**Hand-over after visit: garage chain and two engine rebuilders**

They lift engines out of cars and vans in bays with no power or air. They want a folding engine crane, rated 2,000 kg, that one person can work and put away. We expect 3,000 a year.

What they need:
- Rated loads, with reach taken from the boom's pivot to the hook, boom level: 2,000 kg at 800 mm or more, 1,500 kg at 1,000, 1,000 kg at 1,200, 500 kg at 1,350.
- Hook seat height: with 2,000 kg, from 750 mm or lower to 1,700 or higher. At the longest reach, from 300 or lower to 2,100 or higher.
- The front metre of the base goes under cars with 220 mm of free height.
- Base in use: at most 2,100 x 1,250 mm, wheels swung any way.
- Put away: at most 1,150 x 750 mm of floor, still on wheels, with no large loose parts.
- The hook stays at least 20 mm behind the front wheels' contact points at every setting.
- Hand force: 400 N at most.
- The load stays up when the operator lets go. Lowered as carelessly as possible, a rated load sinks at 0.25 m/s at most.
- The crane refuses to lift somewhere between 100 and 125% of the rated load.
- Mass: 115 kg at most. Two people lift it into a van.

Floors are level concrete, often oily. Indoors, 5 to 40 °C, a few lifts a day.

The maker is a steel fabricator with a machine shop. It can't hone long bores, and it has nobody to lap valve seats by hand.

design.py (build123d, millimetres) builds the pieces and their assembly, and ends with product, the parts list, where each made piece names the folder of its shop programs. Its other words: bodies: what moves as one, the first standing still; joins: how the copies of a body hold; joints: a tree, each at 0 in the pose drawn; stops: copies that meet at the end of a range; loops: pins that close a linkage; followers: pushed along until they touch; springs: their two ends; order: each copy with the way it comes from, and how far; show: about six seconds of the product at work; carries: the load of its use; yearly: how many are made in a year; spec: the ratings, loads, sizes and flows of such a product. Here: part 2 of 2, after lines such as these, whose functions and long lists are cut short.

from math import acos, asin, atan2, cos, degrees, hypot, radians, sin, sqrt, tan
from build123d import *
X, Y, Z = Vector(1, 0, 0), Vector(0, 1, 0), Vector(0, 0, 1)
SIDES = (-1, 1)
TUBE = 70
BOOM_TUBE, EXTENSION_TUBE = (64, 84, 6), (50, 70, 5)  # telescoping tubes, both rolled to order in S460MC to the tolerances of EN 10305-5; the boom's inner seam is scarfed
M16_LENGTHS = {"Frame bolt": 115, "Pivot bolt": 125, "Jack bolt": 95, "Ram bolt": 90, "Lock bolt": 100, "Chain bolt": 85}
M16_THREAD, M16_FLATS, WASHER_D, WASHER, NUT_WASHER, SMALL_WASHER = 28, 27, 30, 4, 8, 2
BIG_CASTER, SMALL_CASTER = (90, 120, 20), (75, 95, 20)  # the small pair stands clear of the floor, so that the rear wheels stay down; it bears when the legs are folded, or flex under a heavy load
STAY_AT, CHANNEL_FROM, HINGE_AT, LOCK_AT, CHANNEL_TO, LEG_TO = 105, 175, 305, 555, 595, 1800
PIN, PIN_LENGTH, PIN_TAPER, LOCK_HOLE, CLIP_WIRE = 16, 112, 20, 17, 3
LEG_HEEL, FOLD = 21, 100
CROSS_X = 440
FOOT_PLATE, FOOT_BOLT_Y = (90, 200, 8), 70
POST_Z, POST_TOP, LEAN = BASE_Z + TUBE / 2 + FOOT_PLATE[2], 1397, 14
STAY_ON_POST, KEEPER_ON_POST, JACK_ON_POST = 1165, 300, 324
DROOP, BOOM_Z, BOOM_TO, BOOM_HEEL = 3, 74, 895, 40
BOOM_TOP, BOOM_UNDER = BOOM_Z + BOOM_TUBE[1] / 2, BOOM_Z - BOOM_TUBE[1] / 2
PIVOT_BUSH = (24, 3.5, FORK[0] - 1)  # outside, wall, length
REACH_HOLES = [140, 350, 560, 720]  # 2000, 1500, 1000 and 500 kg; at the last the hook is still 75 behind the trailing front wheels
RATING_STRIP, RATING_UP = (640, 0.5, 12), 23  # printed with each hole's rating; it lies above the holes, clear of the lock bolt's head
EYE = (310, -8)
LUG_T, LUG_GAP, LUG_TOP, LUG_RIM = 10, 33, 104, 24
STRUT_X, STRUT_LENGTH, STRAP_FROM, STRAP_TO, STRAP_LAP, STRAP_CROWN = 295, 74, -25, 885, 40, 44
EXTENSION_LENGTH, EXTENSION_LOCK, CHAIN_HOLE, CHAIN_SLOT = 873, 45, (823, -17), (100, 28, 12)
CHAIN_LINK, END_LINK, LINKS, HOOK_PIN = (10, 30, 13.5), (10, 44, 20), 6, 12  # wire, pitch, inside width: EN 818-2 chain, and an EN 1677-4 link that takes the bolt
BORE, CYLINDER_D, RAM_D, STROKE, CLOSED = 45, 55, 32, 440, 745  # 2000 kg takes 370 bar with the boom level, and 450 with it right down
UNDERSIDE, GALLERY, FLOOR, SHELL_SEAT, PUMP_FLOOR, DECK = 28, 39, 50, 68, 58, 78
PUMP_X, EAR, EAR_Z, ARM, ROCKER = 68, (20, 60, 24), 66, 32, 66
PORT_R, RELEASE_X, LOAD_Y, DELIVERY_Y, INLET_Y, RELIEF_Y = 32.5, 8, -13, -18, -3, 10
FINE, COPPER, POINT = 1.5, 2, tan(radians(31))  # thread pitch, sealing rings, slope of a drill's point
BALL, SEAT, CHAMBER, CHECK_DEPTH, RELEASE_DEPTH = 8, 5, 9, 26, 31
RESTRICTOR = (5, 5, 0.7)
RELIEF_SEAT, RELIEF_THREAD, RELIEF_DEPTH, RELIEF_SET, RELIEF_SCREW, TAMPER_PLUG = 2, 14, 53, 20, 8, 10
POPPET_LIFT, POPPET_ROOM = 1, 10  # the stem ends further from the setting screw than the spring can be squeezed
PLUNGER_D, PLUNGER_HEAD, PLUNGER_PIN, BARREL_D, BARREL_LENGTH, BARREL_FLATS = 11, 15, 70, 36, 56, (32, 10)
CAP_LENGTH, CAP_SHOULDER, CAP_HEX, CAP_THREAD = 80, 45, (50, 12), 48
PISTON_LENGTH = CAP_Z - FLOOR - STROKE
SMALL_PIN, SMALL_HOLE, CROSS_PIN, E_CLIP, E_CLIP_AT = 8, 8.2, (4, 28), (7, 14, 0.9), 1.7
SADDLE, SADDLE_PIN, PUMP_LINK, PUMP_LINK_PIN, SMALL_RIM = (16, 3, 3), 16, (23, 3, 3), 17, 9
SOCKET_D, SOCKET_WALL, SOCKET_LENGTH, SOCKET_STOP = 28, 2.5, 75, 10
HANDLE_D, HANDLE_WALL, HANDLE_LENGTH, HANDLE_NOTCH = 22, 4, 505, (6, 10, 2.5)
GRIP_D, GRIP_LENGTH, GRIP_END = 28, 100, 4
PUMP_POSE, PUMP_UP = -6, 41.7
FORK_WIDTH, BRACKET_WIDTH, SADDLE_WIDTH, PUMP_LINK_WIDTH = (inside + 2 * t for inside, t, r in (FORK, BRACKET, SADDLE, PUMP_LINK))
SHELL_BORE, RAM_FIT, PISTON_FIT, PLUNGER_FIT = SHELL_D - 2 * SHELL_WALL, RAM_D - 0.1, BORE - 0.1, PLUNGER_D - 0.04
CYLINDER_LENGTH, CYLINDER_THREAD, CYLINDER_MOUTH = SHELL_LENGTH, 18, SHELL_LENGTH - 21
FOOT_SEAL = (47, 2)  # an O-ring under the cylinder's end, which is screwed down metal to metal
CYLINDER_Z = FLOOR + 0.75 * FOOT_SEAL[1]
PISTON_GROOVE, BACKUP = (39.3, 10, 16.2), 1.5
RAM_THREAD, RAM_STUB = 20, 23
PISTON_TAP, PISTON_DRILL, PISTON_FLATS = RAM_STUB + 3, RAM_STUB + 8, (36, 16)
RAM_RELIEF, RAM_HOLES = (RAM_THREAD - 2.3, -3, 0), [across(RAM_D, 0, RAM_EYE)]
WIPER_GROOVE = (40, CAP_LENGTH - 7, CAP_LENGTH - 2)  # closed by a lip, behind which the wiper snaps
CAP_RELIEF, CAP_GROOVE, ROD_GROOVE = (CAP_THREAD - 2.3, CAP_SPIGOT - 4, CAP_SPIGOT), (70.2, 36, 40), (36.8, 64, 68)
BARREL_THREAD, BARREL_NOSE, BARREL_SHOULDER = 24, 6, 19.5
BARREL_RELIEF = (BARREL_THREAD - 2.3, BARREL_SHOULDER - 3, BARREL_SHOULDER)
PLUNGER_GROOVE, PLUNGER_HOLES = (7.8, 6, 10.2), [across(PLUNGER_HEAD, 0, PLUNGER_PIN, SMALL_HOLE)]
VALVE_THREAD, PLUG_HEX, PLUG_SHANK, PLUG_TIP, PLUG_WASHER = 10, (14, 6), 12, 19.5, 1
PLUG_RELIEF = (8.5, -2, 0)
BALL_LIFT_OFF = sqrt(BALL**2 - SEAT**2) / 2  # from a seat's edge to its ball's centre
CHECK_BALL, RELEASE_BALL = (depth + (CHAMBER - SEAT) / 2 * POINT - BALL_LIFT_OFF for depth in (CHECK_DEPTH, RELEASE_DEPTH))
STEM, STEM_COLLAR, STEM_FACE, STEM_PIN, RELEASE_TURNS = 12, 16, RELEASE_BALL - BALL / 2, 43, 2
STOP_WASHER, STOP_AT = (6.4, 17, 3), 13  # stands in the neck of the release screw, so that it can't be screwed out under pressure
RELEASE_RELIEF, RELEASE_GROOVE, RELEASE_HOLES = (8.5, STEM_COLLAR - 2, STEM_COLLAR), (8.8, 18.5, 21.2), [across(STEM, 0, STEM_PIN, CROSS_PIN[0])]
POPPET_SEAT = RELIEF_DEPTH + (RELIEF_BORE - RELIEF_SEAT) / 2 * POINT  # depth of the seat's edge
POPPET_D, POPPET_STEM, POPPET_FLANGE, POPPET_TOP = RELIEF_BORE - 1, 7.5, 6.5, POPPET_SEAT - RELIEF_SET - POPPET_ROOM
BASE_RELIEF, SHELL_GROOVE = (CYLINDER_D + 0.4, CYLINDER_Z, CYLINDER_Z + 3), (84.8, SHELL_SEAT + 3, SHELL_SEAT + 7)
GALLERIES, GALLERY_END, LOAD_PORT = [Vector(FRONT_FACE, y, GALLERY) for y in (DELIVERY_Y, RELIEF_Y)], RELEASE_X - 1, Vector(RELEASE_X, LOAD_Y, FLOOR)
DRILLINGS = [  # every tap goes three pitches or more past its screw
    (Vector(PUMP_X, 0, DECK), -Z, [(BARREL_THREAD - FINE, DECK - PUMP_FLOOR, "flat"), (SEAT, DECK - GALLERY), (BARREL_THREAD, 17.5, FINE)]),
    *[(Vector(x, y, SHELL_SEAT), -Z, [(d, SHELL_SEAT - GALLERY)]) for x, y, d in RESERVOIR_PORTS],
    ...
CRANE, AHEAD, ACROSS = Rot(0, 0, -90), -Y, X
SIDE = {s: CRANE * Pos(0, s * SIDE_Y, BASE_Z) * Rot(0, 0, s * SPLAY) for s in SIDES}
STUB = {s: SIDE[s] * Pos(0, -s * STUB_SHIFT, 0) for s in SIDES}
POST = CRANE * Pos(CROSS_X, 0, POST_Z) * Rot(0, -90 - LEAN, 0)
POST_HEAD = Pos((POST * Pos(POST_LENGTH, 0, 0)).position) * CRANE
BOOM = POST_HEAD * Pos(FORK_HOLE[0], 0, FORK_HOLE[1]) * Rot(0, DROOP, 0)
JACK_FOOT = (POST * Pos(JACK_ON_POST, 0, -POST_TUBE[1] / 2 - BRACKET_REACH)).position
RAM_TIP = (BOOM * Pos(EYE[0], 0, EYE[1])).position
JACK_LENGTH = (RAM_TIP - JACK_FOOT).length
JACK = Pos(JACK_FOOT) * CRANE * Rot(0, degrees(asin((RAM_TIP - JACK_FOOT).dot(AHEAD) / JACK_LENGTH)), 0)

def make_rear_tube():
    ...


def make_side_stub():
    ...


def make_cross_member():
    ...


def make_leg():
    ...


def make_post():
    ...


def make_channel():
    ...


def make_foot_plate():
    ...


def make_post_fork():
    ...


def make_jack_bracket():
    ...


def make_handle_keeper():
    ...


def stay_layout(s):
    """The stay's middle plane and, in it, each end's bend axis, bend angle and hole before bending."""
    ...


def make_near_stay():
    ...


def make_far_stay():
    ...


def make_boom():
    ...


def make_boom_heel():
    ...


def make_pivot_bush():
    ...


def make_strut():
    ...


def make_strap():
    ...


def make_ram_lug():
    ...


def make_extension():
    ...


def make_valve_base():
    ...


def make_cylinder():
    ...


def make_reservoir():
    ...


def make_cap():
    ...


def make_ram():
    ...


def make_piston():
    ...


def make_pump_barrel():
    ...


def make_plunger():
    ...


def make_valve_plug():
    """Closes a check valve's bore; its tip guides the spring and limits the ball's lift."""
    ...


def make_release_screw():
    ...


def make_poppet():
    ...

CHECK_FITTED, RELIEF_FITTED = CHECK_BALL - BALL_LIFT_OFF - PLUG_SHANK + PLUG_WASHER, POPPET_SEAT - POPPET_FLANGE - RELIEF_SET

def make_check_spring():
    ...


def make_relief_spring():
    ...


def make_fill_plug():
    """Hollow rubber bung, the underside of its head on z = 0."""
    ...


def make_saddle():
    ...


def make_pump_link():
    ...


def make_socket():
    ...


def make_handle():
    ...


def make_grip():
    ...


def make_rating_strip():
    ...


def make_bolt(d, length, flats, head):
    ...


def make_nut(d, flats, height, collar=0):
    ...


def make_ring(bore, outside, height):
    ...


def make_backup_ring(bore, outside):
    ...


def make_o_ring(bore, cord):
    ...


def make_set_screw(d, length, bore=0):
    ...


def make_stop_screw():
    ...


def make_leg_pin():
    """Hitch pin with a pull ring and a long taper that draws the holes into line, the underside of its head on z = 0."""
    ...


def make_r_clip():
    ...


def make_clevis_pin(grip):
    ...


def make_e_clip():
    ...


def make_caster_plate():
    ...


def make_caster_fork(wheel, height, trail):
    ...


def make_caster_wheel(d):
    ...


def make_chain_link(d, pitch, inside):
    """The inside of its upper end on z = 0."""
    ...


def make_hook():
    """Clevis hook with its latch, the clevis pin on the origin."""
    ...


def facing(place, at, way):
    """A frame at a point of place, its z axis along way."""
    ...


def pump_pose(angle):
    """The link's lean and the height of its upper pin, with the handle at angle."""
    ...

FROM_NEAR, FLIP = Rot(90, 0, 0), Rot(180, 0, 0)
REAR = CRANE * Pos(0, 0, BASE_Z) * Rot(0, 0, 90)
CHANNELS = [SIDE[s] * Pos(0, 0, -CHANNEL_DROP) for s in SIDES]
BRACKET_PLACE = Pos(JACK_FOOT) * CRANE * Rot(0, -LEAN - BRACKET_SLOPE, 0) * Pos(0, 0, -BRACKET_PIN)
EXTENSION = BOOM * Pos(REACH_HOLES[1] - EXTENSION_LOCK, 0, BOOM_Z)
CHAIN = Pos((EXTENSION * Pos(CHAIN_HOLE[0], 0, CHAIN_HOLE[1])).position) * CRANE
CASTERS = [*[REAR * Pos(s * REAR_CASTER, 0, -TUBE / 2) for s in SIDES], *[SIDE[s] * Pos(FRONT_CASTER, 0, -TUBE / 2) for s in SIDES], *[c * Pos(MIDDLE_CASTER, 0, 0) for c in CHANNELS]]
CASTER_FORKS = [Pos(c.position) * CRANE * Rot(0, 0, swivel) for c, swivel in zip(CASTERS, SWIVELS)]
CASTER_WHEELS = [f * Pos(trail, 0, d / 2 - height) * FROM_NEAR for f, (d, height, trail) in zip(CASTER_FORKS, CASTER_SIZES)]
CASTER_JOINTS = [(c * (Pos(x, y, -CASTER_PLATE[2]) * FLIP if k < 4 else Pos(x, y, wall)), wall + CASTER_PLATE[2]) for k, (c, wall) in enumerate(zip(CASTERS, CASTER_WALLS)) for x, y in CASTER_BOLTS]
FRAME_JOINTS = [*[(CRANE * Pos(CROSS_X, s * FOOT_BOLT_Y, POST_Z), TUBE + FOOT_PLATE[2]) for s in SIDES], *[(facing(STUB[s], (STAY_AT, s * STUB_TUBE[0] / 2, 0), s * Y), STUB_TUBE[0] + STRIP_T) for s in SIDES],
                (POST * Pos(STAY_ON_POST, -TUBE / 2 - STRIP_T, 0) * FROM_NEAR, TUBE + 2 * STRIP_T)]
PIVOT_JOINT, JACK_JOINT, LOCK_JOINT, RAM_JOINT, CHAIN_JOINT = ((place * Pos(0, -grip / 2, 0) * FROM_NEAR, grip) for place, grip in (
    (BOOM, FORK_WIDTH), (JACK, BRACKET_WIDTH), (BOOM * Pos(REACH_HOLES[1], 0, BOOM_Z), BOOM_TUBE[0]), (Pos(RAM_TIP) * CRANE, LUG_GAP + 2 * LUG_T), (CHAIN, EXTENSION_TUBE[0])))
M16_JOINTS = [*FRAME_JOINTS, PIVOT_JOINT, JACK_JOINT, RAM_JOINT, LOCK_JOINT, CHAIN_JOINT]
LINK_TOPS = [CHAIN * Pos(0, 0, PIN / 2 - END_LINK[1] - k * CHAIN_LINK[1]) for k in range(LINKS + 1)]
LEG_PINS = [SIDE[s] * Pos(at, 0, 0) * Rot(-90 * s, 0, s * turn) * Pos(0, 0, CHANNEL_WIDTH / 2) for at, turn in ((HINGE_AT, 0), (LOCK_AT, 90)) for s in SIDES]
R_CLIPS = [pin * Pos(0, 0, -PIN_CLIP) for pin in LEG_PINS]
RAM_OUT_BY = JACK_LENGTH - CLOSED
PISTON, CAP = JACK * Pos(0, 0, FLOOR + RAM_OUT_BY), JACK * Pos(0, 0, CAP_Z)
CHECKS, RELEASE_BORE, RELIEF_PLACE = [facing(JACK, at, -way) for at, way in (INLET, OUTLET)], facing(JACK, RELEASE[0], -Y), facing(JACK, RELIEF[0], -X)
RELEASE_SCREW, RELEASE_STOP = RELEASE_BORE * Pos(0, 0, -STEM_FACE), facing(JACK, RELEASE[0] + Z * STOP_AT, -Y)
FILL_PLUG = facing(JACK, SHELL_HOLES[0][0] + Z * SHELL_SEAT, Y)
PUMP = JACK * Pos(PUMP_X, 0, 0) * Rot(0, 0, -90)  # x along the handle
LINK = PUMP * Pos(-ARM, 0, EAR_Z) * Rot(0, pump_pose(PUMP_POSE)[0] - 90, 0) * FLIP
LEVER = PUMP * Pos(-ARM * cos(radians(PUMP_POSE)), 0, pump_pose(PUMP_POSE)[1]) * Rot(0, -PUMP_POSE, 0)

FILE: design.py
PLUNGER = PUMP * Pos(0, 0, pump_pose(PUMP_POSE)[1] + ARM * sin(radians(PUMP_POSE)) - PLUNGER_PIN)
SOCKET = LEVER * Pos(-SMALL_RIM, 0, SADDLE_PIN + SOCKET_D / 2) * Rot(0, 90, 0)

HANDLE = SOCKET * Pos(0, 0, SOCKET_STOP + CROSS_PIN[0] / 2 - HANDLE_NOTCH[1])
CLEVIS_PINS = [(p * Pos(0, grip / 2, 0) * Rot(-90, 0, 0), grip) for p, grip in ((PUMP * Pos(-ARM, 0, EAR_Z), PUMP_LINK_WIDTH), (LEVER, PUMP_LINK_WIDTH), (LEVER * Pos(ARM, 0, 0), SADDLE_WIDTH))]
CROSS_PINS = [p * FROM_NEAR * Pos(0, 0, -CROSS_PIN[1] / 2) for p in (SOCKET * Pos(0, 0, SOCKET_STOP), RELEASE_SCREW * Pos(0, 0, STEM_PIN))]

if __name__ == "__main__":
    stub, channel, leg, lug, plug, link = make_side_stub(), make_channel(), make_leg(), make_ram_lug(), make_valve_plug(), make_chain_link(*CHAIN_LINK)

    bolt, bolt_m8 = {length: make_bolt(16, length, M16_FLATS, 10) for length in set(M16_LENGTHS.values())}, make_bolt(8, 20, 13, 5.3)
    nut, nut_m8, gallery_plug = make_nut(16, 24, 14.8, 4.8), make_nut(8, 13, 6.8), make_set_screw(8, 8)
    washer, nut_washer, washer_m8 = make_ring(17, WASHER_D, WASHER), make_ring(17.5, WASHER_D, NUT_WASHER), make_ring(8.2, 14.8, SMALL_WASHER)
    plate, big_fork, small_fork = make_caster_plate(), make_caster_fork(*BIG_CASTER), make_caster_fork(*SMALL_CASTER)
    big_wheel, small_wheel = make_caster_wheel(BIG_CASTER[0]), make_caster_wheel(SMALL_CASTER[0])
    leg_pin, r_clip, clevis_pin, e_clip, ball, check_spring = make_leg_pin(), make_r_clip(), make_clevis_pin(PUMP_LINK_WIDTH), make_e_clip(), Sphere(BALL / 2), make_check_spring()
    cross_pin, plug_washer = make_ring(2.4, *CROSS_PIN), make_ring(VALVE_THREAD + 0.2, 14, PLUG_WASHER)
    assembly = Compound(children=[
        REAR * make_rear_tube(),  # Rear tube-1
        *[STUB[s] * Rot(90 - 90 * s, 0, 0) * stub for s in SIDES],  # Side stub
        *[place * channel for place in CHANNELS],  # Channel
        Pos(AHEAD * CROSS_X) * REAR * make_cross_member(),  # Cross member-1
        *[SIDE[s] * leg for s in SIDES],  # Leg
        *[place * leg_pin for place in LEG_PINS],  # Leg pin
        *[place * r_clip for place in R_CLIPS],  # R-clip
        *[place * plate for place in CASTERS[:4]],  # Caster plate
        *[place * big_fork for place in CASTER_FORKS[:4]],  # Caster fork
        *[place * big_wheel for place in CASTER_WHEELS[:4]],  # Caster wheel
        *[place * plate for place in CASTERS[4:]],  # Small caster plate
        *[place * small_fork for place in CASTER_FORKS[4:]],  # Small caster fork
        *[place * small_wheel for place in CASTER_WHEELS[4:]],  # Small caster wheel
        *[head * bolt_m8 for head, grip in CASTER_JOINTS],  # Caster bolt
        *[head * Pos(0, 0, -grip) * FLIP * washer_m8 for head, grip in CASTER_JOINTS],  # Caster washer
        *[head * Pos(0, 0, -grip - SMALL_WASHER) * FLIP * nut_m8 for head, grip in CASTER_JOINTS],  # Caster nut
        CRANE * Pos(CROSS_X, 0, POST_Z - FOOT_PLATE[2]) * make_foot_plate(),  # Foot plate-1
        POST * make_post(),  # Post-1
        POST_HEAD * make_post_fork(),  # Post fork-1
        BRACKET_PLACE * make_jack_bracket(),  # Jack bracket-1
        POST * Pos(KEEPER_ON_POST, -(TUBE + SOCKET_D) / 2, 12) * Rot(0, -90, 0) * make_handle_keeper(),  # Handle keeper-1
        Location(stay_layout(-1)[0]) * make_near_stay(),  # Near stay-1
        Location(stay_layout(1)[0]) * make_far_stay(),  # Far stay-1
        BOOM * Pos(0, 0, BOOM_Z) * make_boom(),  # Boom-1
        BOOM * Pos(0, 0, BOOM_Z) * Rot(0, 90, 0) * make_boom_heel(),  # Boom heel-1
        BOOM * FROM_NEAR * Pos(0, 0, -PIVOT_BUSH[2] / 2) * make_pivot_bush(),  # Pivot bush-1
        BOOM * Pos(STRUT_X, 0, BOOM_TOP) * Rot(0, -90, 0) * make_strut(),  # Strut-1
        BOOM * Pos(0, 0, BOOM_TOP) * make_strap(),  # Strap-1
        *[BOOM * Pos(EYE[0], (s * (LUG_GAP + LUG_T) + LUG_T) / 2, EYE[1]) * FROM_NEAR * lug for s in SIDES],  # Ram lug
        BOOM * Pos((REACH_HOLES[0] + REACH_HOLES[-1]) / 2, -(BOOM_TUBE[0] + RATING_STRIP[1]) / 2, BOOM_Z + RATING_UP) * make_rating_strip(),  # Rating strip-1
        EXTENSION * make_extension(),  # Extension-1
        CHAIN * Pos(0, 0, PIN / 2) * make_chain_link(*END_LINK),  # End link-1
        *[place * Rot(0, 0, 90) * link for place in LINK_TOPS[:LINKS:2]],  # Cross link
        *[place * link for place in LINK_TOPS[1::2]],  # Chain link
        LINK_TOPS[LINKS] * Pos(0, 0, HOOK_PIN / 2) * make_hook(),  # Hook-1
        *[head * Pos(0, 0, WASHER) * bolt[M16_LENGTHS["Frame bolt"]] for head, grip in FRAME_JOINTS],  # Frame bolt
        PIVOT_JOINT[0] * Pos(0, 0, WASHER) * bolt[M16_LENGTHS["Pivot bolt"]],  # Pivot bolt-1
        JACK_JOINT[0] * Pos(0, 0, WASHER) * bolt[M16_LENGTHS["Jack bolt"]],  # Jack bolt-1
        RAM_JOINT[0] * Pos(0, 0, WASHER) * bolt[M16_LENGTHS["Ram bolt"]],  # Ram bolt-1
        LOCK_JOINT[0] * Pos(0, 0, WASHER) * bolt[M16_LENGTHS["Lock bolt"]],  # Lock bolt-1
        CHAIN_JOINT[0] * Pos(0, 0, WASHER) * bolt[M16_LENGTHS["Chain bolt"]],  # Chain bolt-1
        *[head * washer for head, grip in M16_JOINTS],  # Head washer
        *[head * Pos(0, 0, -grip) * FLIP * nut_washer for head, grip in M16_JOINTS],  # Nut washer
        *[head * Pos(0, 0, -grip - NUT_WASHER) * FLIP * nut for head, grip in M16_JOINTS],  # Nut
        JACK * make_valve_base(),  # Valve base-1
        JACK * Pos(LOAD_PORT) * make_set_screw(*RESTRICTOR),  # Restrictor-1
        JACK * Pos(0, 0, (FLOOR + CYLINDER_Z) / 2) * make_o_ring(*FOOT_SEAL),  # Cylinder seal-1
        JACK * Pos(0, 0, CYLINDER_Z) * make_cylinder(),  # Cylinder-1
        JACK * Pos(0, 0, sum(SHELL_GROOVE[1:]) / 2) * make_o_ring(79, 3),  # Base O-ring-1
        JACK * Pos(0, 0, SHELL_SEAT) * make_reservoir(),  # Reservoir-1
        FILL_PLUG * make_fill_plug(),  # Fill plug-1
        CAP * make_cap(),  # Cap-1
        CAP * Pos(0, 0, sum(CAP_GROOVE[1:]) / 2) * make_o_ring(70, 3),  # Cap O-ring-1
        CAP * Pos(0, 0, sum(ROD_GROOVE[1:]) / 2) * make_o_ring(31, 3),  # Rod O-ring-1
        CAP * Pos(0, 0, WIPER_GROOVE[1]) * make_ring(RAM_D - 0.6, WIPER_GROOVE[0] + 0.2, WIPER_GROOVE[2] - WIPER_GROOVE[1]),  # Wiper-1
        PISTON * make_piston(),  # Piston-1
        PISTON * Pos(0, 0, (sum(PISTON_GROOVE[1:]) - BACKUP) / 2) * make_o_ring(39, 3.5),  # Piston O-ring-1
        PISTON * Pos(0, 0, PISTON_GROOVE[2] - BACKUP) * make_backup_ring(PISTON_GROOVE[0], PISTON_FIT),  # Backup ring-1
        PISTON * Pos(0, 0, PISTON_LENGTH) * make_ram(),  # Ram-1
        *[place * Pos(0, 0, -CHECK_BALL) * ball for place in CHECKS],  # Check ball
        *[place * Pos(0, 0, PLUG_WASHER - PLUG_SHANK - CHECK_FITTED) * check_spring for place in CHECKS],  # Check spring
        *[place * plug_washer for place in CHECKS],  # Plug seal
        *[place * Pos(0, 0, PLUG_WASHER) * plug for place in CHECKS],  # Valve plug
        *[facing(JACK, mouth, X) * gallery_plug for mouth in GALLERIES],  # Gallery plug
        RELEASE_BORE * Pos(0, 0, -RELEASE_BALL) * ball,  # Release ball-1
        RELEASE_SCREW * make_release_screw(),  # Release screw-1
        RELEASE_SCREW * Pos(0, 0, sum(RELEASE_GROOVE[1:]) / 2) * make_o_ring(8.5, 2),  # Stem O-ring-1
        RELEASE_STOP * make_ring(*STOP_WASHER),  # Stop washer-1
        RELEASE_STOP * Pos(0, 0, STOP_WASHER[2]) * make_stop_screw(),  # Stop screw-1
        RELIEF_PLACE * Pos(0, 0, -POPPET_SEAT) * make_poppet(),  # Poppet-1
        RELIEF_PLACE * Pos(0, 0, -RELIEF_SET - RELIEF_FITTED) * make_relief_spring(),  # Relief spring-1
        RELIEF_PLACE * Pos(0, 0, RELIEF_SCREW - RELIEF_SET) * make_set_screw(RELIEF_THREAD, RELIEF_SCREW),  # Relief screw-1
        RELIEF_PLACE * make_set_screw(RELIEF_THREAD, TAMPER_PLUG),  # Tamper plug-1
        PUMP * Pos(0, 0, PUMP_FLOOR) * make_ring(16.2, 22, COPPER),  # Barrel seal-1
        PUMP * Pos(0, 0, PUMP_FLOOR + COPPER) * make_pump_barrel(),  # Pump barrel-1
        PLUNGER * make_plunger(),  # Plunger-1
        PLUNGER * Pos(0, 0, (sum(PLUNGER_GROOVE[1:]) - BACKUP) / 2) * make_o_ring(7.5, 2),  # Plunger O-ring-1
        PLUNGER * Pos(0, 0, PLUNGER_GROOVE[2] - BACKUP) * make_backup_ring(PLUNGER_GROOVE[0], PLUNGER_FIT),  # Plunger backup ring-1
        LINK * Pos(0, 0, -PUMP_LINK_PIN) * make_pump_link(),  # Pump link-1
        LEVER * Pos(0, 0, SADDLE_PIN) * FLIP * make_saddle(),  # Saddle-1
        SOCKET * make_socket(),  # Socket-1
        *[place * clevis_pin for place, grip in CLEVIS_PINS[:2]],  # Clevis pin
        CLEVIS_PINS[2][0] * make_clevis_pin(SADDLE_WIDTH),  # Plunger pin-1
        *[place * Pos(0, 0, -grip - E_CLIP_AT) * e_clip for place, grip in CLEVIS_PINS],  # E-clip
        *[place * cross_pin for place in CROSS_PINS],  # Cross pin
        HANDLE * make_handle(),  # Handle-1
        HANDLE * Pos(0, 0, HANDLE_LENGTH + GRIP_END - GRIP_LENGTH) * make_grip(),  # Grip-1
    ])


def point(place, x=0, y=0, z=0):
    return (place * Pos(x, y, z)).position


def axis_of(place):
    return place.z_axis.direction


def copies(piece, *numbers):
    return [f"{piece}-{n}" for n in numbers]


def thread(male, d, pitch, start, end):
    return {"male": male, "d": d, "pitch": pitch, "from": start, "to": end}


def made(name, material, finish, *threads):
    return {name: {"folder": name.lower().replace(" ", "_"), "material": material, "finish": finish} | ({"threads": threads} if threads else {})}


def bought(name, finish="zinc steel", material="steel", **more):
    return {"bought": name, "finish": finish, "material": material, **more}


def m16_bolt(length):
    return bought(f"EN 14399-4 hexagon bolt M16 x {length}, class 10.9", threads=[thread(True, 16, 2, Z * (M16_THREAD - length), Z * -length)])


def joint(name, kind, on, place, span=None, moves=None, **more):
    """A joint along the z axis of place."""
    return {"name": name, "type": kind, "on": on, "moves": moves or name, "at": place.position, "axis": axis_of(place)} | ({"range": span} if span else {}) | more


def put(names, way=Z, travel=60, **more):
    return {"put": [names] if isinstance(names, str) else names, "from": way, "travel": travel, **more}


def bolt_up(bolt, n):
    way = axis_of(M16_JOINTS[n - 1][0])
    return [put(f"Head washer-{n}", way, 20), put(bolt, way, 130), put(f"Nut washer-{n}", -way, 35), put(f"Nut-{n}", -way, 35)]


def caster_parts(k):
    return [f"Caster {part}-{k + 1}" if k < 4 else f"Small caster {part}-{k - 3}" for part in ("plate", "fork", "wheel")]


def caster_fixings(k):
    return [copies(f"Caster {part}", *range(4 * k + 1, 4 * k + 5)) for part in ("bolt", "washer", "nut")]


def mount_caster(k):
    bolts, washers, nuts = caster_fixings(k)

    def from_below(names, drop):
        return [{"put": names[n:n + 2], "path": [Z * -drop, CASTERS[k].x_axis.direction * 70 * (n - 1)]} for n in (0, 2)]

    if k >= 4:
        return [put(caster_parts(k), -Z), put(bolts, Z, 100), *from_below(washers, 10.5), *from_below(nuts, 8.5)]
    mouth = CASTERS[k].x_axis.direction * (-130 if k == 0 else 130)
    return [put(caster_parts(k), -Z), *from_below(bolts, 20.5), *[{"put": names, "path": [Z * 15, mouth]} for names in (washers, nuts)]]


def lifted(travel):
    """The ram moved from its pose, with the chain hanging plumb."""
    a, b = hypot(*EYE), (JACK_FOOT - BOOM.position).length
    before, after = (degrees(acos((a * a + b * b - length**2) / (2 * a * b))) for length in (JACK_LENGTH, JACK_LENGTH + travel))
    return {"ram": travel, "chain": before - after}


S235, S355, C45, RED = "mild steel S235", "structural steel S355", "steel C45", "#e3141c paint"
S460, S550 = "structural steel S460MC", "structural steel S550MC"
BIG, SMALL, CHAIN_SET = "swivel caster 90 mm, iron wheel, 750 kg", "swivel caster 75 mm, iron wheel, 750 kg", "chain sling 10 x 30, grade 80, with end link 10 x 44 x 20 and clevis latch hook, 2 t"
HITCH_PIN = "hardened taper-nosed hitch pin 16 x 112 with pull ring and R-clip"
UP, FORWARD, HANDS = axis_of(JACK), JACK.x_axis.direction, ("near", "far")
TRAVEL, PIN_OUT = [-RAM_OUT_BY, STROKE - RAM_OUT_BY], PIN_LENGTH + 8
PUMPING = [degrees(asin((PUMP_FLOOR + PLUNGER_PIN - EAR_Z - ROCKER) / ARM)) - PUMP_POSE, PUMP_UP - PUMP_POSE]
CHECK_LIFT = CHECK_BALL - BALL / 2 - PLUG_TIP + PLUG_WASHER

CASTER_BODIES = ["frame", "frame", "near leg", "far leg", "frame", "frame"]
SLID_IN = REACH_HOLES[1] - EXTENSION_LOCK + CHAIN_HOLE[0] - M16_FLATS / 2 / cos(radians(30)) - BOOM_TO  # the chain bolt's head meets the mouth
CHAIN_PARTS = ["End link-1", *copies("Chain link", 1, 2, 3), *copies("Cross link", 1, 2, 3), "Hook-1"]

product = {
    "name": "Folding engine crane, 2000 kg",
    "yearly": 3000,

    "pieces": {
        **{k: v for name in ("Rear tube", "Side stub", "Cross member", "Foot plate", "Post", "Near stay", "Far stay", "Strut", "Strap", "Ram lug", "Handle",
                             "Jack bracket", "Socket", "Pivot bush")
           for k, v in made(name, S355, RED).items()},
        **{k: v for name in ("Post fork", "Handle keeper", "Reservoir", "Pump link", "Saddle") for k, v in made(name, S235, RED).items()},
        **{k: v for name in ("Channel", "Leg") for k, v in made(name, S550, RED).items()},
        **{k: v for name in ("Boom", "Boom heel") for k, v in made(name, S460, RED).items()},
        **made("Extension", S460, "black paint"),
        **made("Valve base", "ductile iron", RED, thread(False, CYLINDER_D, FINE, Z * SHELL_SEAT, Z * BASE_RELIEF[2]),
               *[thread(False, d, kind[0], at + way * max([0, *[step[1] for step in steps if step[0] > d]]), at + way * depth)
                 for at, way, steps in DRILLINGS for d, depth, *kind in steps if kind and kind[0] not in ("flat", "ream")]),
        **made("Cylinder", S355, "steel", thread(True, CYLINDER_D, FINE, Z * 0, Z * CYLINDER_THREAD),  # honed cylinder tube 45 H8 x 55 in E355 +SR, which yields at 450 MPa
               thread(False, CAP_THREAD, FINE, Z * CYLINDER_LENGTH, Z * CYLINDER_MOUTH)),
        **made("Cap", C45, RED, thread(True, CAP_THREAD, FINE, Z * 10, Z * CAP_RELIEF[1])),
        **made("Ram", C45, "chrome", thread(True, RAM_THREAD, FINE, Z * -RAM_STUB, Z * RAM_RELIEF[1])),
        **made("Piston", "cast iron", "cast iron", thread(False, RAM_THREAD, FINE, Z * PISTON_LENGTH, Z * (PISTON_LENGTH - PISTON_TAP))),
        **made("Pump barrel", C45, RED, thread(True, BARREL_THREAD, FINE, Z * BARREL_NOSE, Z * BARREL_RELIEF[1])),
        **made("Plunger", C45, "steel"),
        **made("Valve plug", "free-cutting steel 11SMnPb30", RED, thread(True, VALVE_THREAD, 1, Z * -PLUG_SHANK, Z * PLUG_RELIEF[1])),
        **made("Release screw", C45, RED, thread(True, VALVE_THREAD, 1, Z * 5, Z * RELEASE_RELIEF[1])),
        **made("Poppet", "alloy steel 42CrMo4", "steel"),
        **made("Check spring", "spring steel", "steel"),
        **made("Relief spring", "spring steel", "steel"),
        **made("Fill plug", "rubber NBR", "black rubber"),
        **made("Grip", "rubber NBR", "black rubber"),
        "Caster plate": bought(BIG), "Caster fork": bought(BIG), "Caster wheel": bought(BIG, "black paint", "cast iron"),
        "Small caster plate": bought(SMALL), "Small caster fork": bought(SMALL), "Small caster wheel": bought(SMALL, "black paint", "cast iron"),
        "End link": bought(CHAIN_SET), "Chain link": bought(CHAIN_SET), "Cross link": bought(CHAIN_SET), "Hook": bought(CHAIN_SET),
        "Leg pin": bought(HITCH_PIN), "R-clip": bought(HITCH_PIN, material="spring steel", flexible=True),
        **{name: m16_bolt(length) for name, length in M16_LENGTHS.items()},  # they carry in shear; their locknuts are only drawn snug on the tubes and forks
        "Head washer": bought("EN 14399-6 washer 17 x 30 x 4"), "Nut washer": bought("DIN 7989 thick washer 17.5 x 30 x 8"), "Nut": {"bought": "ISO7040 M16"},
        "Caster bolt": {"bought": "ISO4017 M8x20"}, "Caster washer": bought("DIN 127 spring washer 8"), "Caster nut": {"bought": "ISO4032 M8"},
        "Clevis pin": bought("hardened grooved clevis pin 8 x 33", RED), "Plunger pin": bought("hardened grooved clevis pin 8 x 26", RED),
        "E-clip": {"bought": "DIN6799 7"}, "Cross pin": bought("ISO 8752 spring pin 4 x 28", "blackened steel", "spring steel"),  # 4.5 across until driven in; drawn without its slot
        "Stop washer": bought("DIN 7349 heavy washer 6.4 x 17 x 3", RED), "Stop screw": {"bought": "ISO4762 M6x10", "finish": RED},
        "Check ball": {"bought": "BALL 8"}, "Release ball": {"bought": "BALL 8"},
        "Base O-ring": {"bought": "ORING 79x3"}, "Cap O-ring": {"bought": "ORING 70x3"}, "Rod O-ring": {"bought": "ORING 31x3"},
        "Piston O-ring": {"bought": "ORING 39x3.5"}, "Plunger O-ring": {"bought": "ORING 7.5x2"}, "Stem O-ring": {"bought": "ORING 8.5x2"},
        "Cylinder seal": {"bought": "ORING 47x2"},  # all NBR; 90 Shore on cylinder, piston and plunger
        "Backup ring": bought("split backup ring 39.3 x 45 x 1.5", "white plastic", "PTFE", flexible=True),
        "Plunger backup ring": bought("split backup ring 7.8 x 11 x 1.5", "white plastic", "PTFE", flexible=True), "Wiper": bought("snap-in rod wiper 32 x 40 x 5", "black rubber", "rubber NBR"),
        "Barrel seal": bought("DIN 7603 sealing ring 16 x 22 x 2", "copper", "copper"), "Plug seal": bought("DIN 7603 sealing ring 10 x 14 x 1", "copper", "copper"),
        "Gallery plug": bought("DIN 906 sealing plug M8 x 1", RED, threads=[thread(True, 8, 1, Z * 0, Z * -8)]),  # the taper plugs are drawn without their taper
        "Tamper plug": bought("DIN 906 sealing plug M14 x 1.5", RED, threads=[thread(True, RELIEF_THREAD, FINE, Z * 0, Z * -TAMPER_PLUG)]),
        "Relief screw": bought("DIN 913 set screw M14 x 1.5 x 8", threads=[thread(True, RELIEF_THREAD, FINE, Z * 0, Z * -RELIEF_SCREW)]),
        "Rating strip": bought("self-adhesive polyester strip 640 x 12, printed with the four ratings", "white plastic", "polyester"),
        "Restrictor": bought("orifice set screw M5 x 5, bore 0.7", "steel", threads=[thread(True, RESTRICTOR[0], 0.8, Z * 0, Z * -RESTRICTOR[1])]),
    },
    "bodies": {
        "frame": ["Rear tube-1"],
        **{f"{hand} leg": [f"Leg-{k + 1}", caster_parts(k + 2)[0], *sum(caster_fixings(k + 2), [])] for k, hand in enumerate(HANDS)},
        **{f"{hand} {body}": [f"{piece}-{k + 3}"] for k, hand in enumerate(HANDS) for body, piece in (("pin", "Leg pin"), ("clip", "R-clip"))},
        **{f"{hand} hinge pin": [f"Leg pin-{k + 1}", f"R-clip-{k + 1}"] for k, hand in enumerate(HANDS)},
        **{f"{body} {k + 1}": [caster_parts(k)[n]] for k in range(6) for n, body in ((1, "swivel"), (2, "wheel"))},
        "boom": ["Boom-1", "Boom heel-1", "Pivot bush-1", "Strut-1", "Strap-1", "Ram lug-1", "Ram lug-2", "Ram bolt-1", "Head washer-8", "Nut washer-8", "Nut-8", "Rating strip-1"],
        "lock bolt": ["Lock bolt-1", "Head washer-9"], "lock nut": ["Nut-9", "Nut washer-9"],
        "extension": ["Extension-1", "Chain bolt-1", "Head washer-10", "Nut washer-10", "Nut-10"],
        "chain": CHAIN_PARTS,  # links, hook and latch swing as one
        "jack": [*[f"{piece}-1" for piece in ("Valve base", "Cylinder seal", "Cylinder", "Base O-ring", "Reservoir", "Fill plug", "Cap", "Cap O-ring", "Rod O-ring", "Wiper", "Restrictor",
                                              "Relief spring", "Relief screw", "Tamper plug", "Stop washer", "Stop screw", "Barrel seal", "Pump barrel")],
                 *[name for piece in ("Check spring", "Plug seal", "Valve plug", "Gallery plug") for name in copies(piece, 1, 2)]],
        "ram": ["Ram-1", "Piston-1", "Piston O-ring-1", "Backup ring-1"],
        "inlet": ["Check ball-1"], "outlet": ["Check ball-2"], "overload": ["Poppet-1"], "release ball": ["Release ball-1"],
        "release": ["Release screw-1", "Stem O-ring-1", "Cross pin-2"],
        "plunger": ["Plunger-1", "Plunger O-ring-1", "Plunger backup ring-1"], "link": ["Pump link-1", *copies("Clevis pin", 1, 2), *copies("E-clip", 1, 2)],
        "lever": ["Saddle-1", "Socket-1", "Cross pin-1", "Plunger pin-1", "E-clip-3"], "handle": ["Handle-1", "Grip-1"],
    },
    "joins": [
        # MIG welds, laid in jigs: fillets as thick as the thinner wall (throat 5 all round the jack bracket), and flare-bevel welds along the bends of folded pieces
        *[[f"{a}-{n}", b, "weld"] for n in (1, 2) for a, b in (("Side stub", "Rear tube-1"), ("Side stub", f"Channel-{n}"), ("Channel", "Cross member-1"), ("Ram lug", "Boom-1"))],
        *[["Post-1", f"{piece}-1", "weld"] for piece in ("Foot plate", "Post fork", "Jack bracket", "Handle keeper")],
        *[["Boom-1", f"{piece}-1", "weld"] for piece in ("Boom heel", "Strut", "Strap")], ["Strut-1", "Strap-1", "weld"], ["Pivot bush-1", "Boom heel-1", "weld"], ["Saddle-1", "Socket-1", "weld"],
        *[[f"R-clip-{n}", f"Leg pin-{n}", "snap"] for n in (1, 2)],
        # thread locker; the threads of piston, cylinder and stop screw take it too, and the taper plugs sealant: left off this list
        ["Restrictor-1", "Valve base-1", "glue"],
        ["Rating strip-1", "Boom-1", "glue"],  # its own adhesive, on the coated tube
        ["Cross pin-1", "Socket-1", "press"], ["Cross pin-2", "Release screw-1", "press"], ["Grip-1", "Handle-1", "press"], ["Wiper-1", "Cap-1", "press"], ["Fill plug-1", "Reservoir-1", "press"],
    ],
    "joints": [
        joint("boom", "hinge", "frame", BOOM * FROM_NEAR),
        joint("jack", "hinge", "frame", JACK * FROM_NEAR),
        joint("ram", "slide", "jack", JACK, TRAVEL, holds_by=["Piston O-ring-1", "Cylinder-1"]),  # it stands on the oil that this seal and the valves trap, not on friction
        joint("chain", "hinge", "extension", CHAIN * FROM_NEAR, slack=True),
        joint("lock bolt", "slide", "boom", LOCK_JOINT[0], [0, 105], comes_out=True, after={"lock nut": 5400}),
        joint("lock nut", "screw", "lock bolt", LOCK_JOINT[0] * Pos(0, 0, -LOCK_JOINT[1]) * FLIP, [0, 5400], pitch=2, comes_out=True),
        joint("reach", "slide", "boom", EXTENSION * Rot(0, 90, 0), [-SLID_IN, BOOM_TO - REACH_HOLES[1] + EXTENSION_LOCK], "extension", comes_out=True, after={"lock nut": 5400, "lock bolt": 105}, holds_by=["Lock bolt-1", "Extension-1"]),
        joint("plunger", "slide", "jack", PLUNGER, [-0.6, 24.1]),
        joint("pump", "hinge", "plunger", LEVER * Pos(ARM, 0, 0) * FROM_NEAR, PUMPING, "lever", holds_by="hand"),
        joint("link", "hinge", "jack", LINK * FROM_NEAR),
        joint("handle", "slide", "lever", HANDLE, [0, 400], comes_out=True),
        joint("release", "screw", "jack", RELEASE_SCREW, [0, 360 * RELEASE_TURNS], pitch=1),
        joint("release ball", "slide", "jack", RELEASE_BORE * Pos(0, 0, -RELEASE_BALL), [0, RELEASE_TURNS]),
        *[joint(name, "slide", "jack", place * Pos(0, 0, -CHECK_BALL), [0, CHECK_LIFT], holds_by="load") for name, place in zip(("inlet", "outlet"), CHECKS)],
        joint("overload", "slide", "jack", RELIEF_PLACE * Pos(0, 0, -POPPET_SEAT), [0, POPPET_LIFT], holds_by="load"),
        *[j for k, (s, hand) in enumerate(zip(SIDES, HANDS)) for j in (
            joint(f"{hand} hinge pin", "hinge", "frame", LEG_PINS[k]),
            joint(f"{hand} clip", "slide", f"{hand} pin", R_CLIPS[k + 2] * Rot(0, -90, 0), [0, 70], comes_out=True),
            joint(f"{hand} pin", "slide", "frame", LEG_PINS[k + 2], [0, PIN_OUT], comes_out=True, after={f"{hand} clip": 70}),
            joint(f"{hand} leg", "hinge", "frame", SIDE[s] * Pos(HINGE_AT, 0, 0) * FROM_NEAR, [0, FOLD], after={f"{hand} clip": 70, f"{hand} pin": PIN_OUT, "handle": 400}, holds_by=[f"Leg pin-{k + 3}", f"Leg-{k + 1}"]))],
        *[j for k, body in enumerate(CASTER_BODIES) for j in (joint(f"swivel {k + 1}", "hinge", body, CASTER_FORKS[k]), joint(f"wheel {k + 1}", "hinge", f"swivel {k + 1}", CASTER_WHEELS[k]))],
    ],
    "loops": [{"between": ["ram", "boom"], "at": RAM_TIP, "axis": ACROSS}, {"between": ["link", "lever"], "at": LEVER.position, "axis": FORWARD}],
    "followers": [{"joint": "release ball", "between": ["Release ball-1", "Release screw-1"], "toward": 1}],  # the oil, not a spring, keeps the ball against the screw
    "stops": [
        {"joint": "ram", "at": TRAVEL[0], "between": ["Piston-1", "Valve base-1"]}, {"joint": "ram", "at": TRAVEL[1], "between": ["Piston-1", "Cap-1"]},
        {"joint": "pump", "at": PUMPING[0], "between": ["Plunger-1", "Valve base-1"]}, {"joint": "pump", "at": PUMPING[1], "between": ["Saddle-1", "Pump link-1"]},
        {"joint": "release", "at": 360 * RELEASE_TURNS, "between": ["Release screw-1", "Stop washer-1"]},
        *[{"joint": f"{hand} leg", "at": FOLD, "between": [f"Leg-{k + 1}", f"Side stub-{k + 1}"]} for k, hand in enumerate(HANDS)],
    ],
    "springs": [
        *[{"copy": f"Check spring-{k + 1}", "from": ["jack", point(place, z=PLUG_WASHER - PLUG_SHANK)], "to": [body, point(place, z=BALL_LIFT_OFF - CHECK_BALL)]}
          for k, (body, place) in enumerate(zip(("inlet", "outlet"), CHECKS))],
        {"copy": "Relief spring-1", "from": ["jack", point(RELIEF_PLACE, z=-RELIEF_SET)], "to": ["overload", point(RELIEF_PLACE, z=POPPET_FLANGE - POPPET_SEAT)]},
    ],
    "order": [
        {"group": "base", "steps": [put("Rear tube-1"), put(copies("Side stub", 1, 2), AHEAD), put(copies("Channel", 1, 2), -Z, 100), put("Cross member-1", Z, 100)]},
        {"group": "post", "steps": [put("Foot plate-1"), put("Post-1"), put("Post fork-1"), put("Jack bracket-1", AHEAD), put("Handle keeper-1", -ACROSS)]},
        {"group": "boom", "steps": [put("Boom-1"), put("Boom heel-1", -Z), put("Pivot bush-1", ACROSS, 70), put(copies("Ram lug", 1, 2), -Z), put("Strut-1"), put("Strap-1")]},
        {"group": "lever", "steps": [put("Saddle-1"), put("Socket-1"), put("Cross pin-1", FORWARD, 30)]},
        {"group": "ram", "steps": [put("Piston-1"), put("Backup ring-1", -UP, 20), put("Piston O-ring-1", -UP, 20), put("Ram-1", UP, 30)]},
        {"group": "cap", "steps": [put("Cap-1"), put("Cap O-ring-1", -UP, 45), put("Rod O-ring-1", UP, 20), put("Wiper-1", UP, 10)]},
        {"group": "release", "steps": [put("Release screw-1"), put("Stem O-ring-1", ACROSS, 25), put("Cross pin-2", axis_of(CROSS_PINS[1]), 30)]},
        {"group": "plunger", "steps": [put("Plunger-1"), put("Plunger backup ring-1", -UP, 12), put("Plunger O-ring-1", -UP, 12)]},
        {"group": "jack", "steps": [  # each ball is struck once to coin its reamed seat, and the pump is bled through the relief, which is then set on the test stand
            put("Valve base-1"), put("Restrictor-1", UP, 40),
            *[put(f"{piece}-{k + 1}", axis_of(place), 40) for k, place in enumerate(CHECKS) for piece in ("Check ball", "Check spring", "Plug seal", "Valve plug")],
            put(copies("Gallery plug", 1, 2), FORWARD, 20), *[put(f"{piece}-1", -FORWARD, 70) for piece in ("Poppet", "Relief spring", "Relief screw", "Tamper plug")],
            put("Release ball-1", -ACROSS, 45), put("@release", -ACROSS, 40), {"put": ["Stop washer-1"], "path": [UP * 2, -ACROSS * 30]}, put("Stop screw-1", -ACROSS, 35),
            *[put(name, UP, 40) for name in ("Cylinder seal-1", "Base O-ring-1", "Cylinder-1")], put("@ram", UP, 380), put("Reservoir-1", UP, 950), put("@cap", UP, 420),
            put("Barrel seal-1", UP, 30), put("Pump barrel-1", UP, 30), put("@plunger", UP, 60), put("Pump link-1", ACROSS, 40), put("@lever", UP, 40),
            put([*copies("Clevis pin", 1, 2), "Plunger pin-1"], FORWARD, 40), put(copies("E-clip", 1, 2, 3), ACROSS, 10),
            put("Fill plug-1", ACROSS, 15)]},  # after 1 litre of hydraulic oil, which isn't drawn
        *[{"group": f"{hand} leg", "steps": [put(f"Leg-{k + 1}"), *mount_caster(k + 2)]} for k, hand in enumerate(HANDS)],
        {"group": "handle", "steps": [put("Handle-1"), put("Grip-1", axis_of(HANDLE), 110)]},
        put("@base"), *[step for k in (0, 1, 4, 5) for step in mount_caster(k)], put("@near leg", Z, 100), put("@far leg", Z, 100),
        *[step for k in range(4) for step in (put(f"Leg pin-{k + 1}", axis_of(LEG_PINS[k]), PIN_OUT), put(f"R-clip-{k + 1}", -R_CLIPS[k].x_axis.direction, 40))],
        put("@post"), *bolt_up("Frame bolt-1", 1), *bolt_up("Frame bolt-2", 2),
        *[put(f"{hand.title()} stay-1", Z, 100, turn={"at": point(STUB[s], STAY_AT), "axis": STUB[s].y_axis.direction, "angle": 6}) for s, hand in zip(SIDES, HANDS)],
        *[step for n in (3, 4, 5) for step in bolt_up(f"Frame bolt-{n}", n)],
        put("@jack", UP, 60), *bolt_up("Jack bolt-1", 7), put("@boom", Z, 100), *bolt_up("Pivot bolt-1", 6), *bolt_up("Ram bolt-1", 8),
        put("Rating strip-1", -ACROSS, 30), put("Extension-1", BOOM.x_axis.direction, 650), *bolt_up("Lock bolt-1", 9), put(CHAIN_PARTS, -Z, 50), *bolt_up("Chain bolt-1", 10), put("@handle", axis_of(HANDLE), 80),
    ],
    "show": [
        *[step for travel in (60, 120, 180) for step in ({"move": {"pump": 45}, "seconds": 0.4}, {"move": {"pump": 0} | lifted(travel), "seconds": 0.6})],
        {"move": {"release": 180}, "seconds": 0.5}, {"move": lifted(-130), "seconds": 2}, {"move": {"release": 0}, "seconds": 0.5},
    ],
    "carries": [{"on": ["Hook-1"], "newtons": 14700}],  # 1500 kg, the rating of the second hole
    "spec": {
        "work": [{"drive": "pump", "by": "arm", "out": "plunger", "travel": 24, "newtons": 4370}],
        "loads": [{"in": "Cylinder-1", "bar": 500}, {"in": "Pump barrel-1", "bar": 500}, {"joint": "pump", "newtons": 400}],
        "flows": [{"of": "hydraulic oil", "bar": 500, "in": point(JACK, z=DECK), "out": point(JACK, PORT_R, 0, DECK),
                   "open": {"release": 360 * RELEASE_TURNS}, "shut": {"release": 0}, "bore": RESTRICTOR[2]}],
    },
}
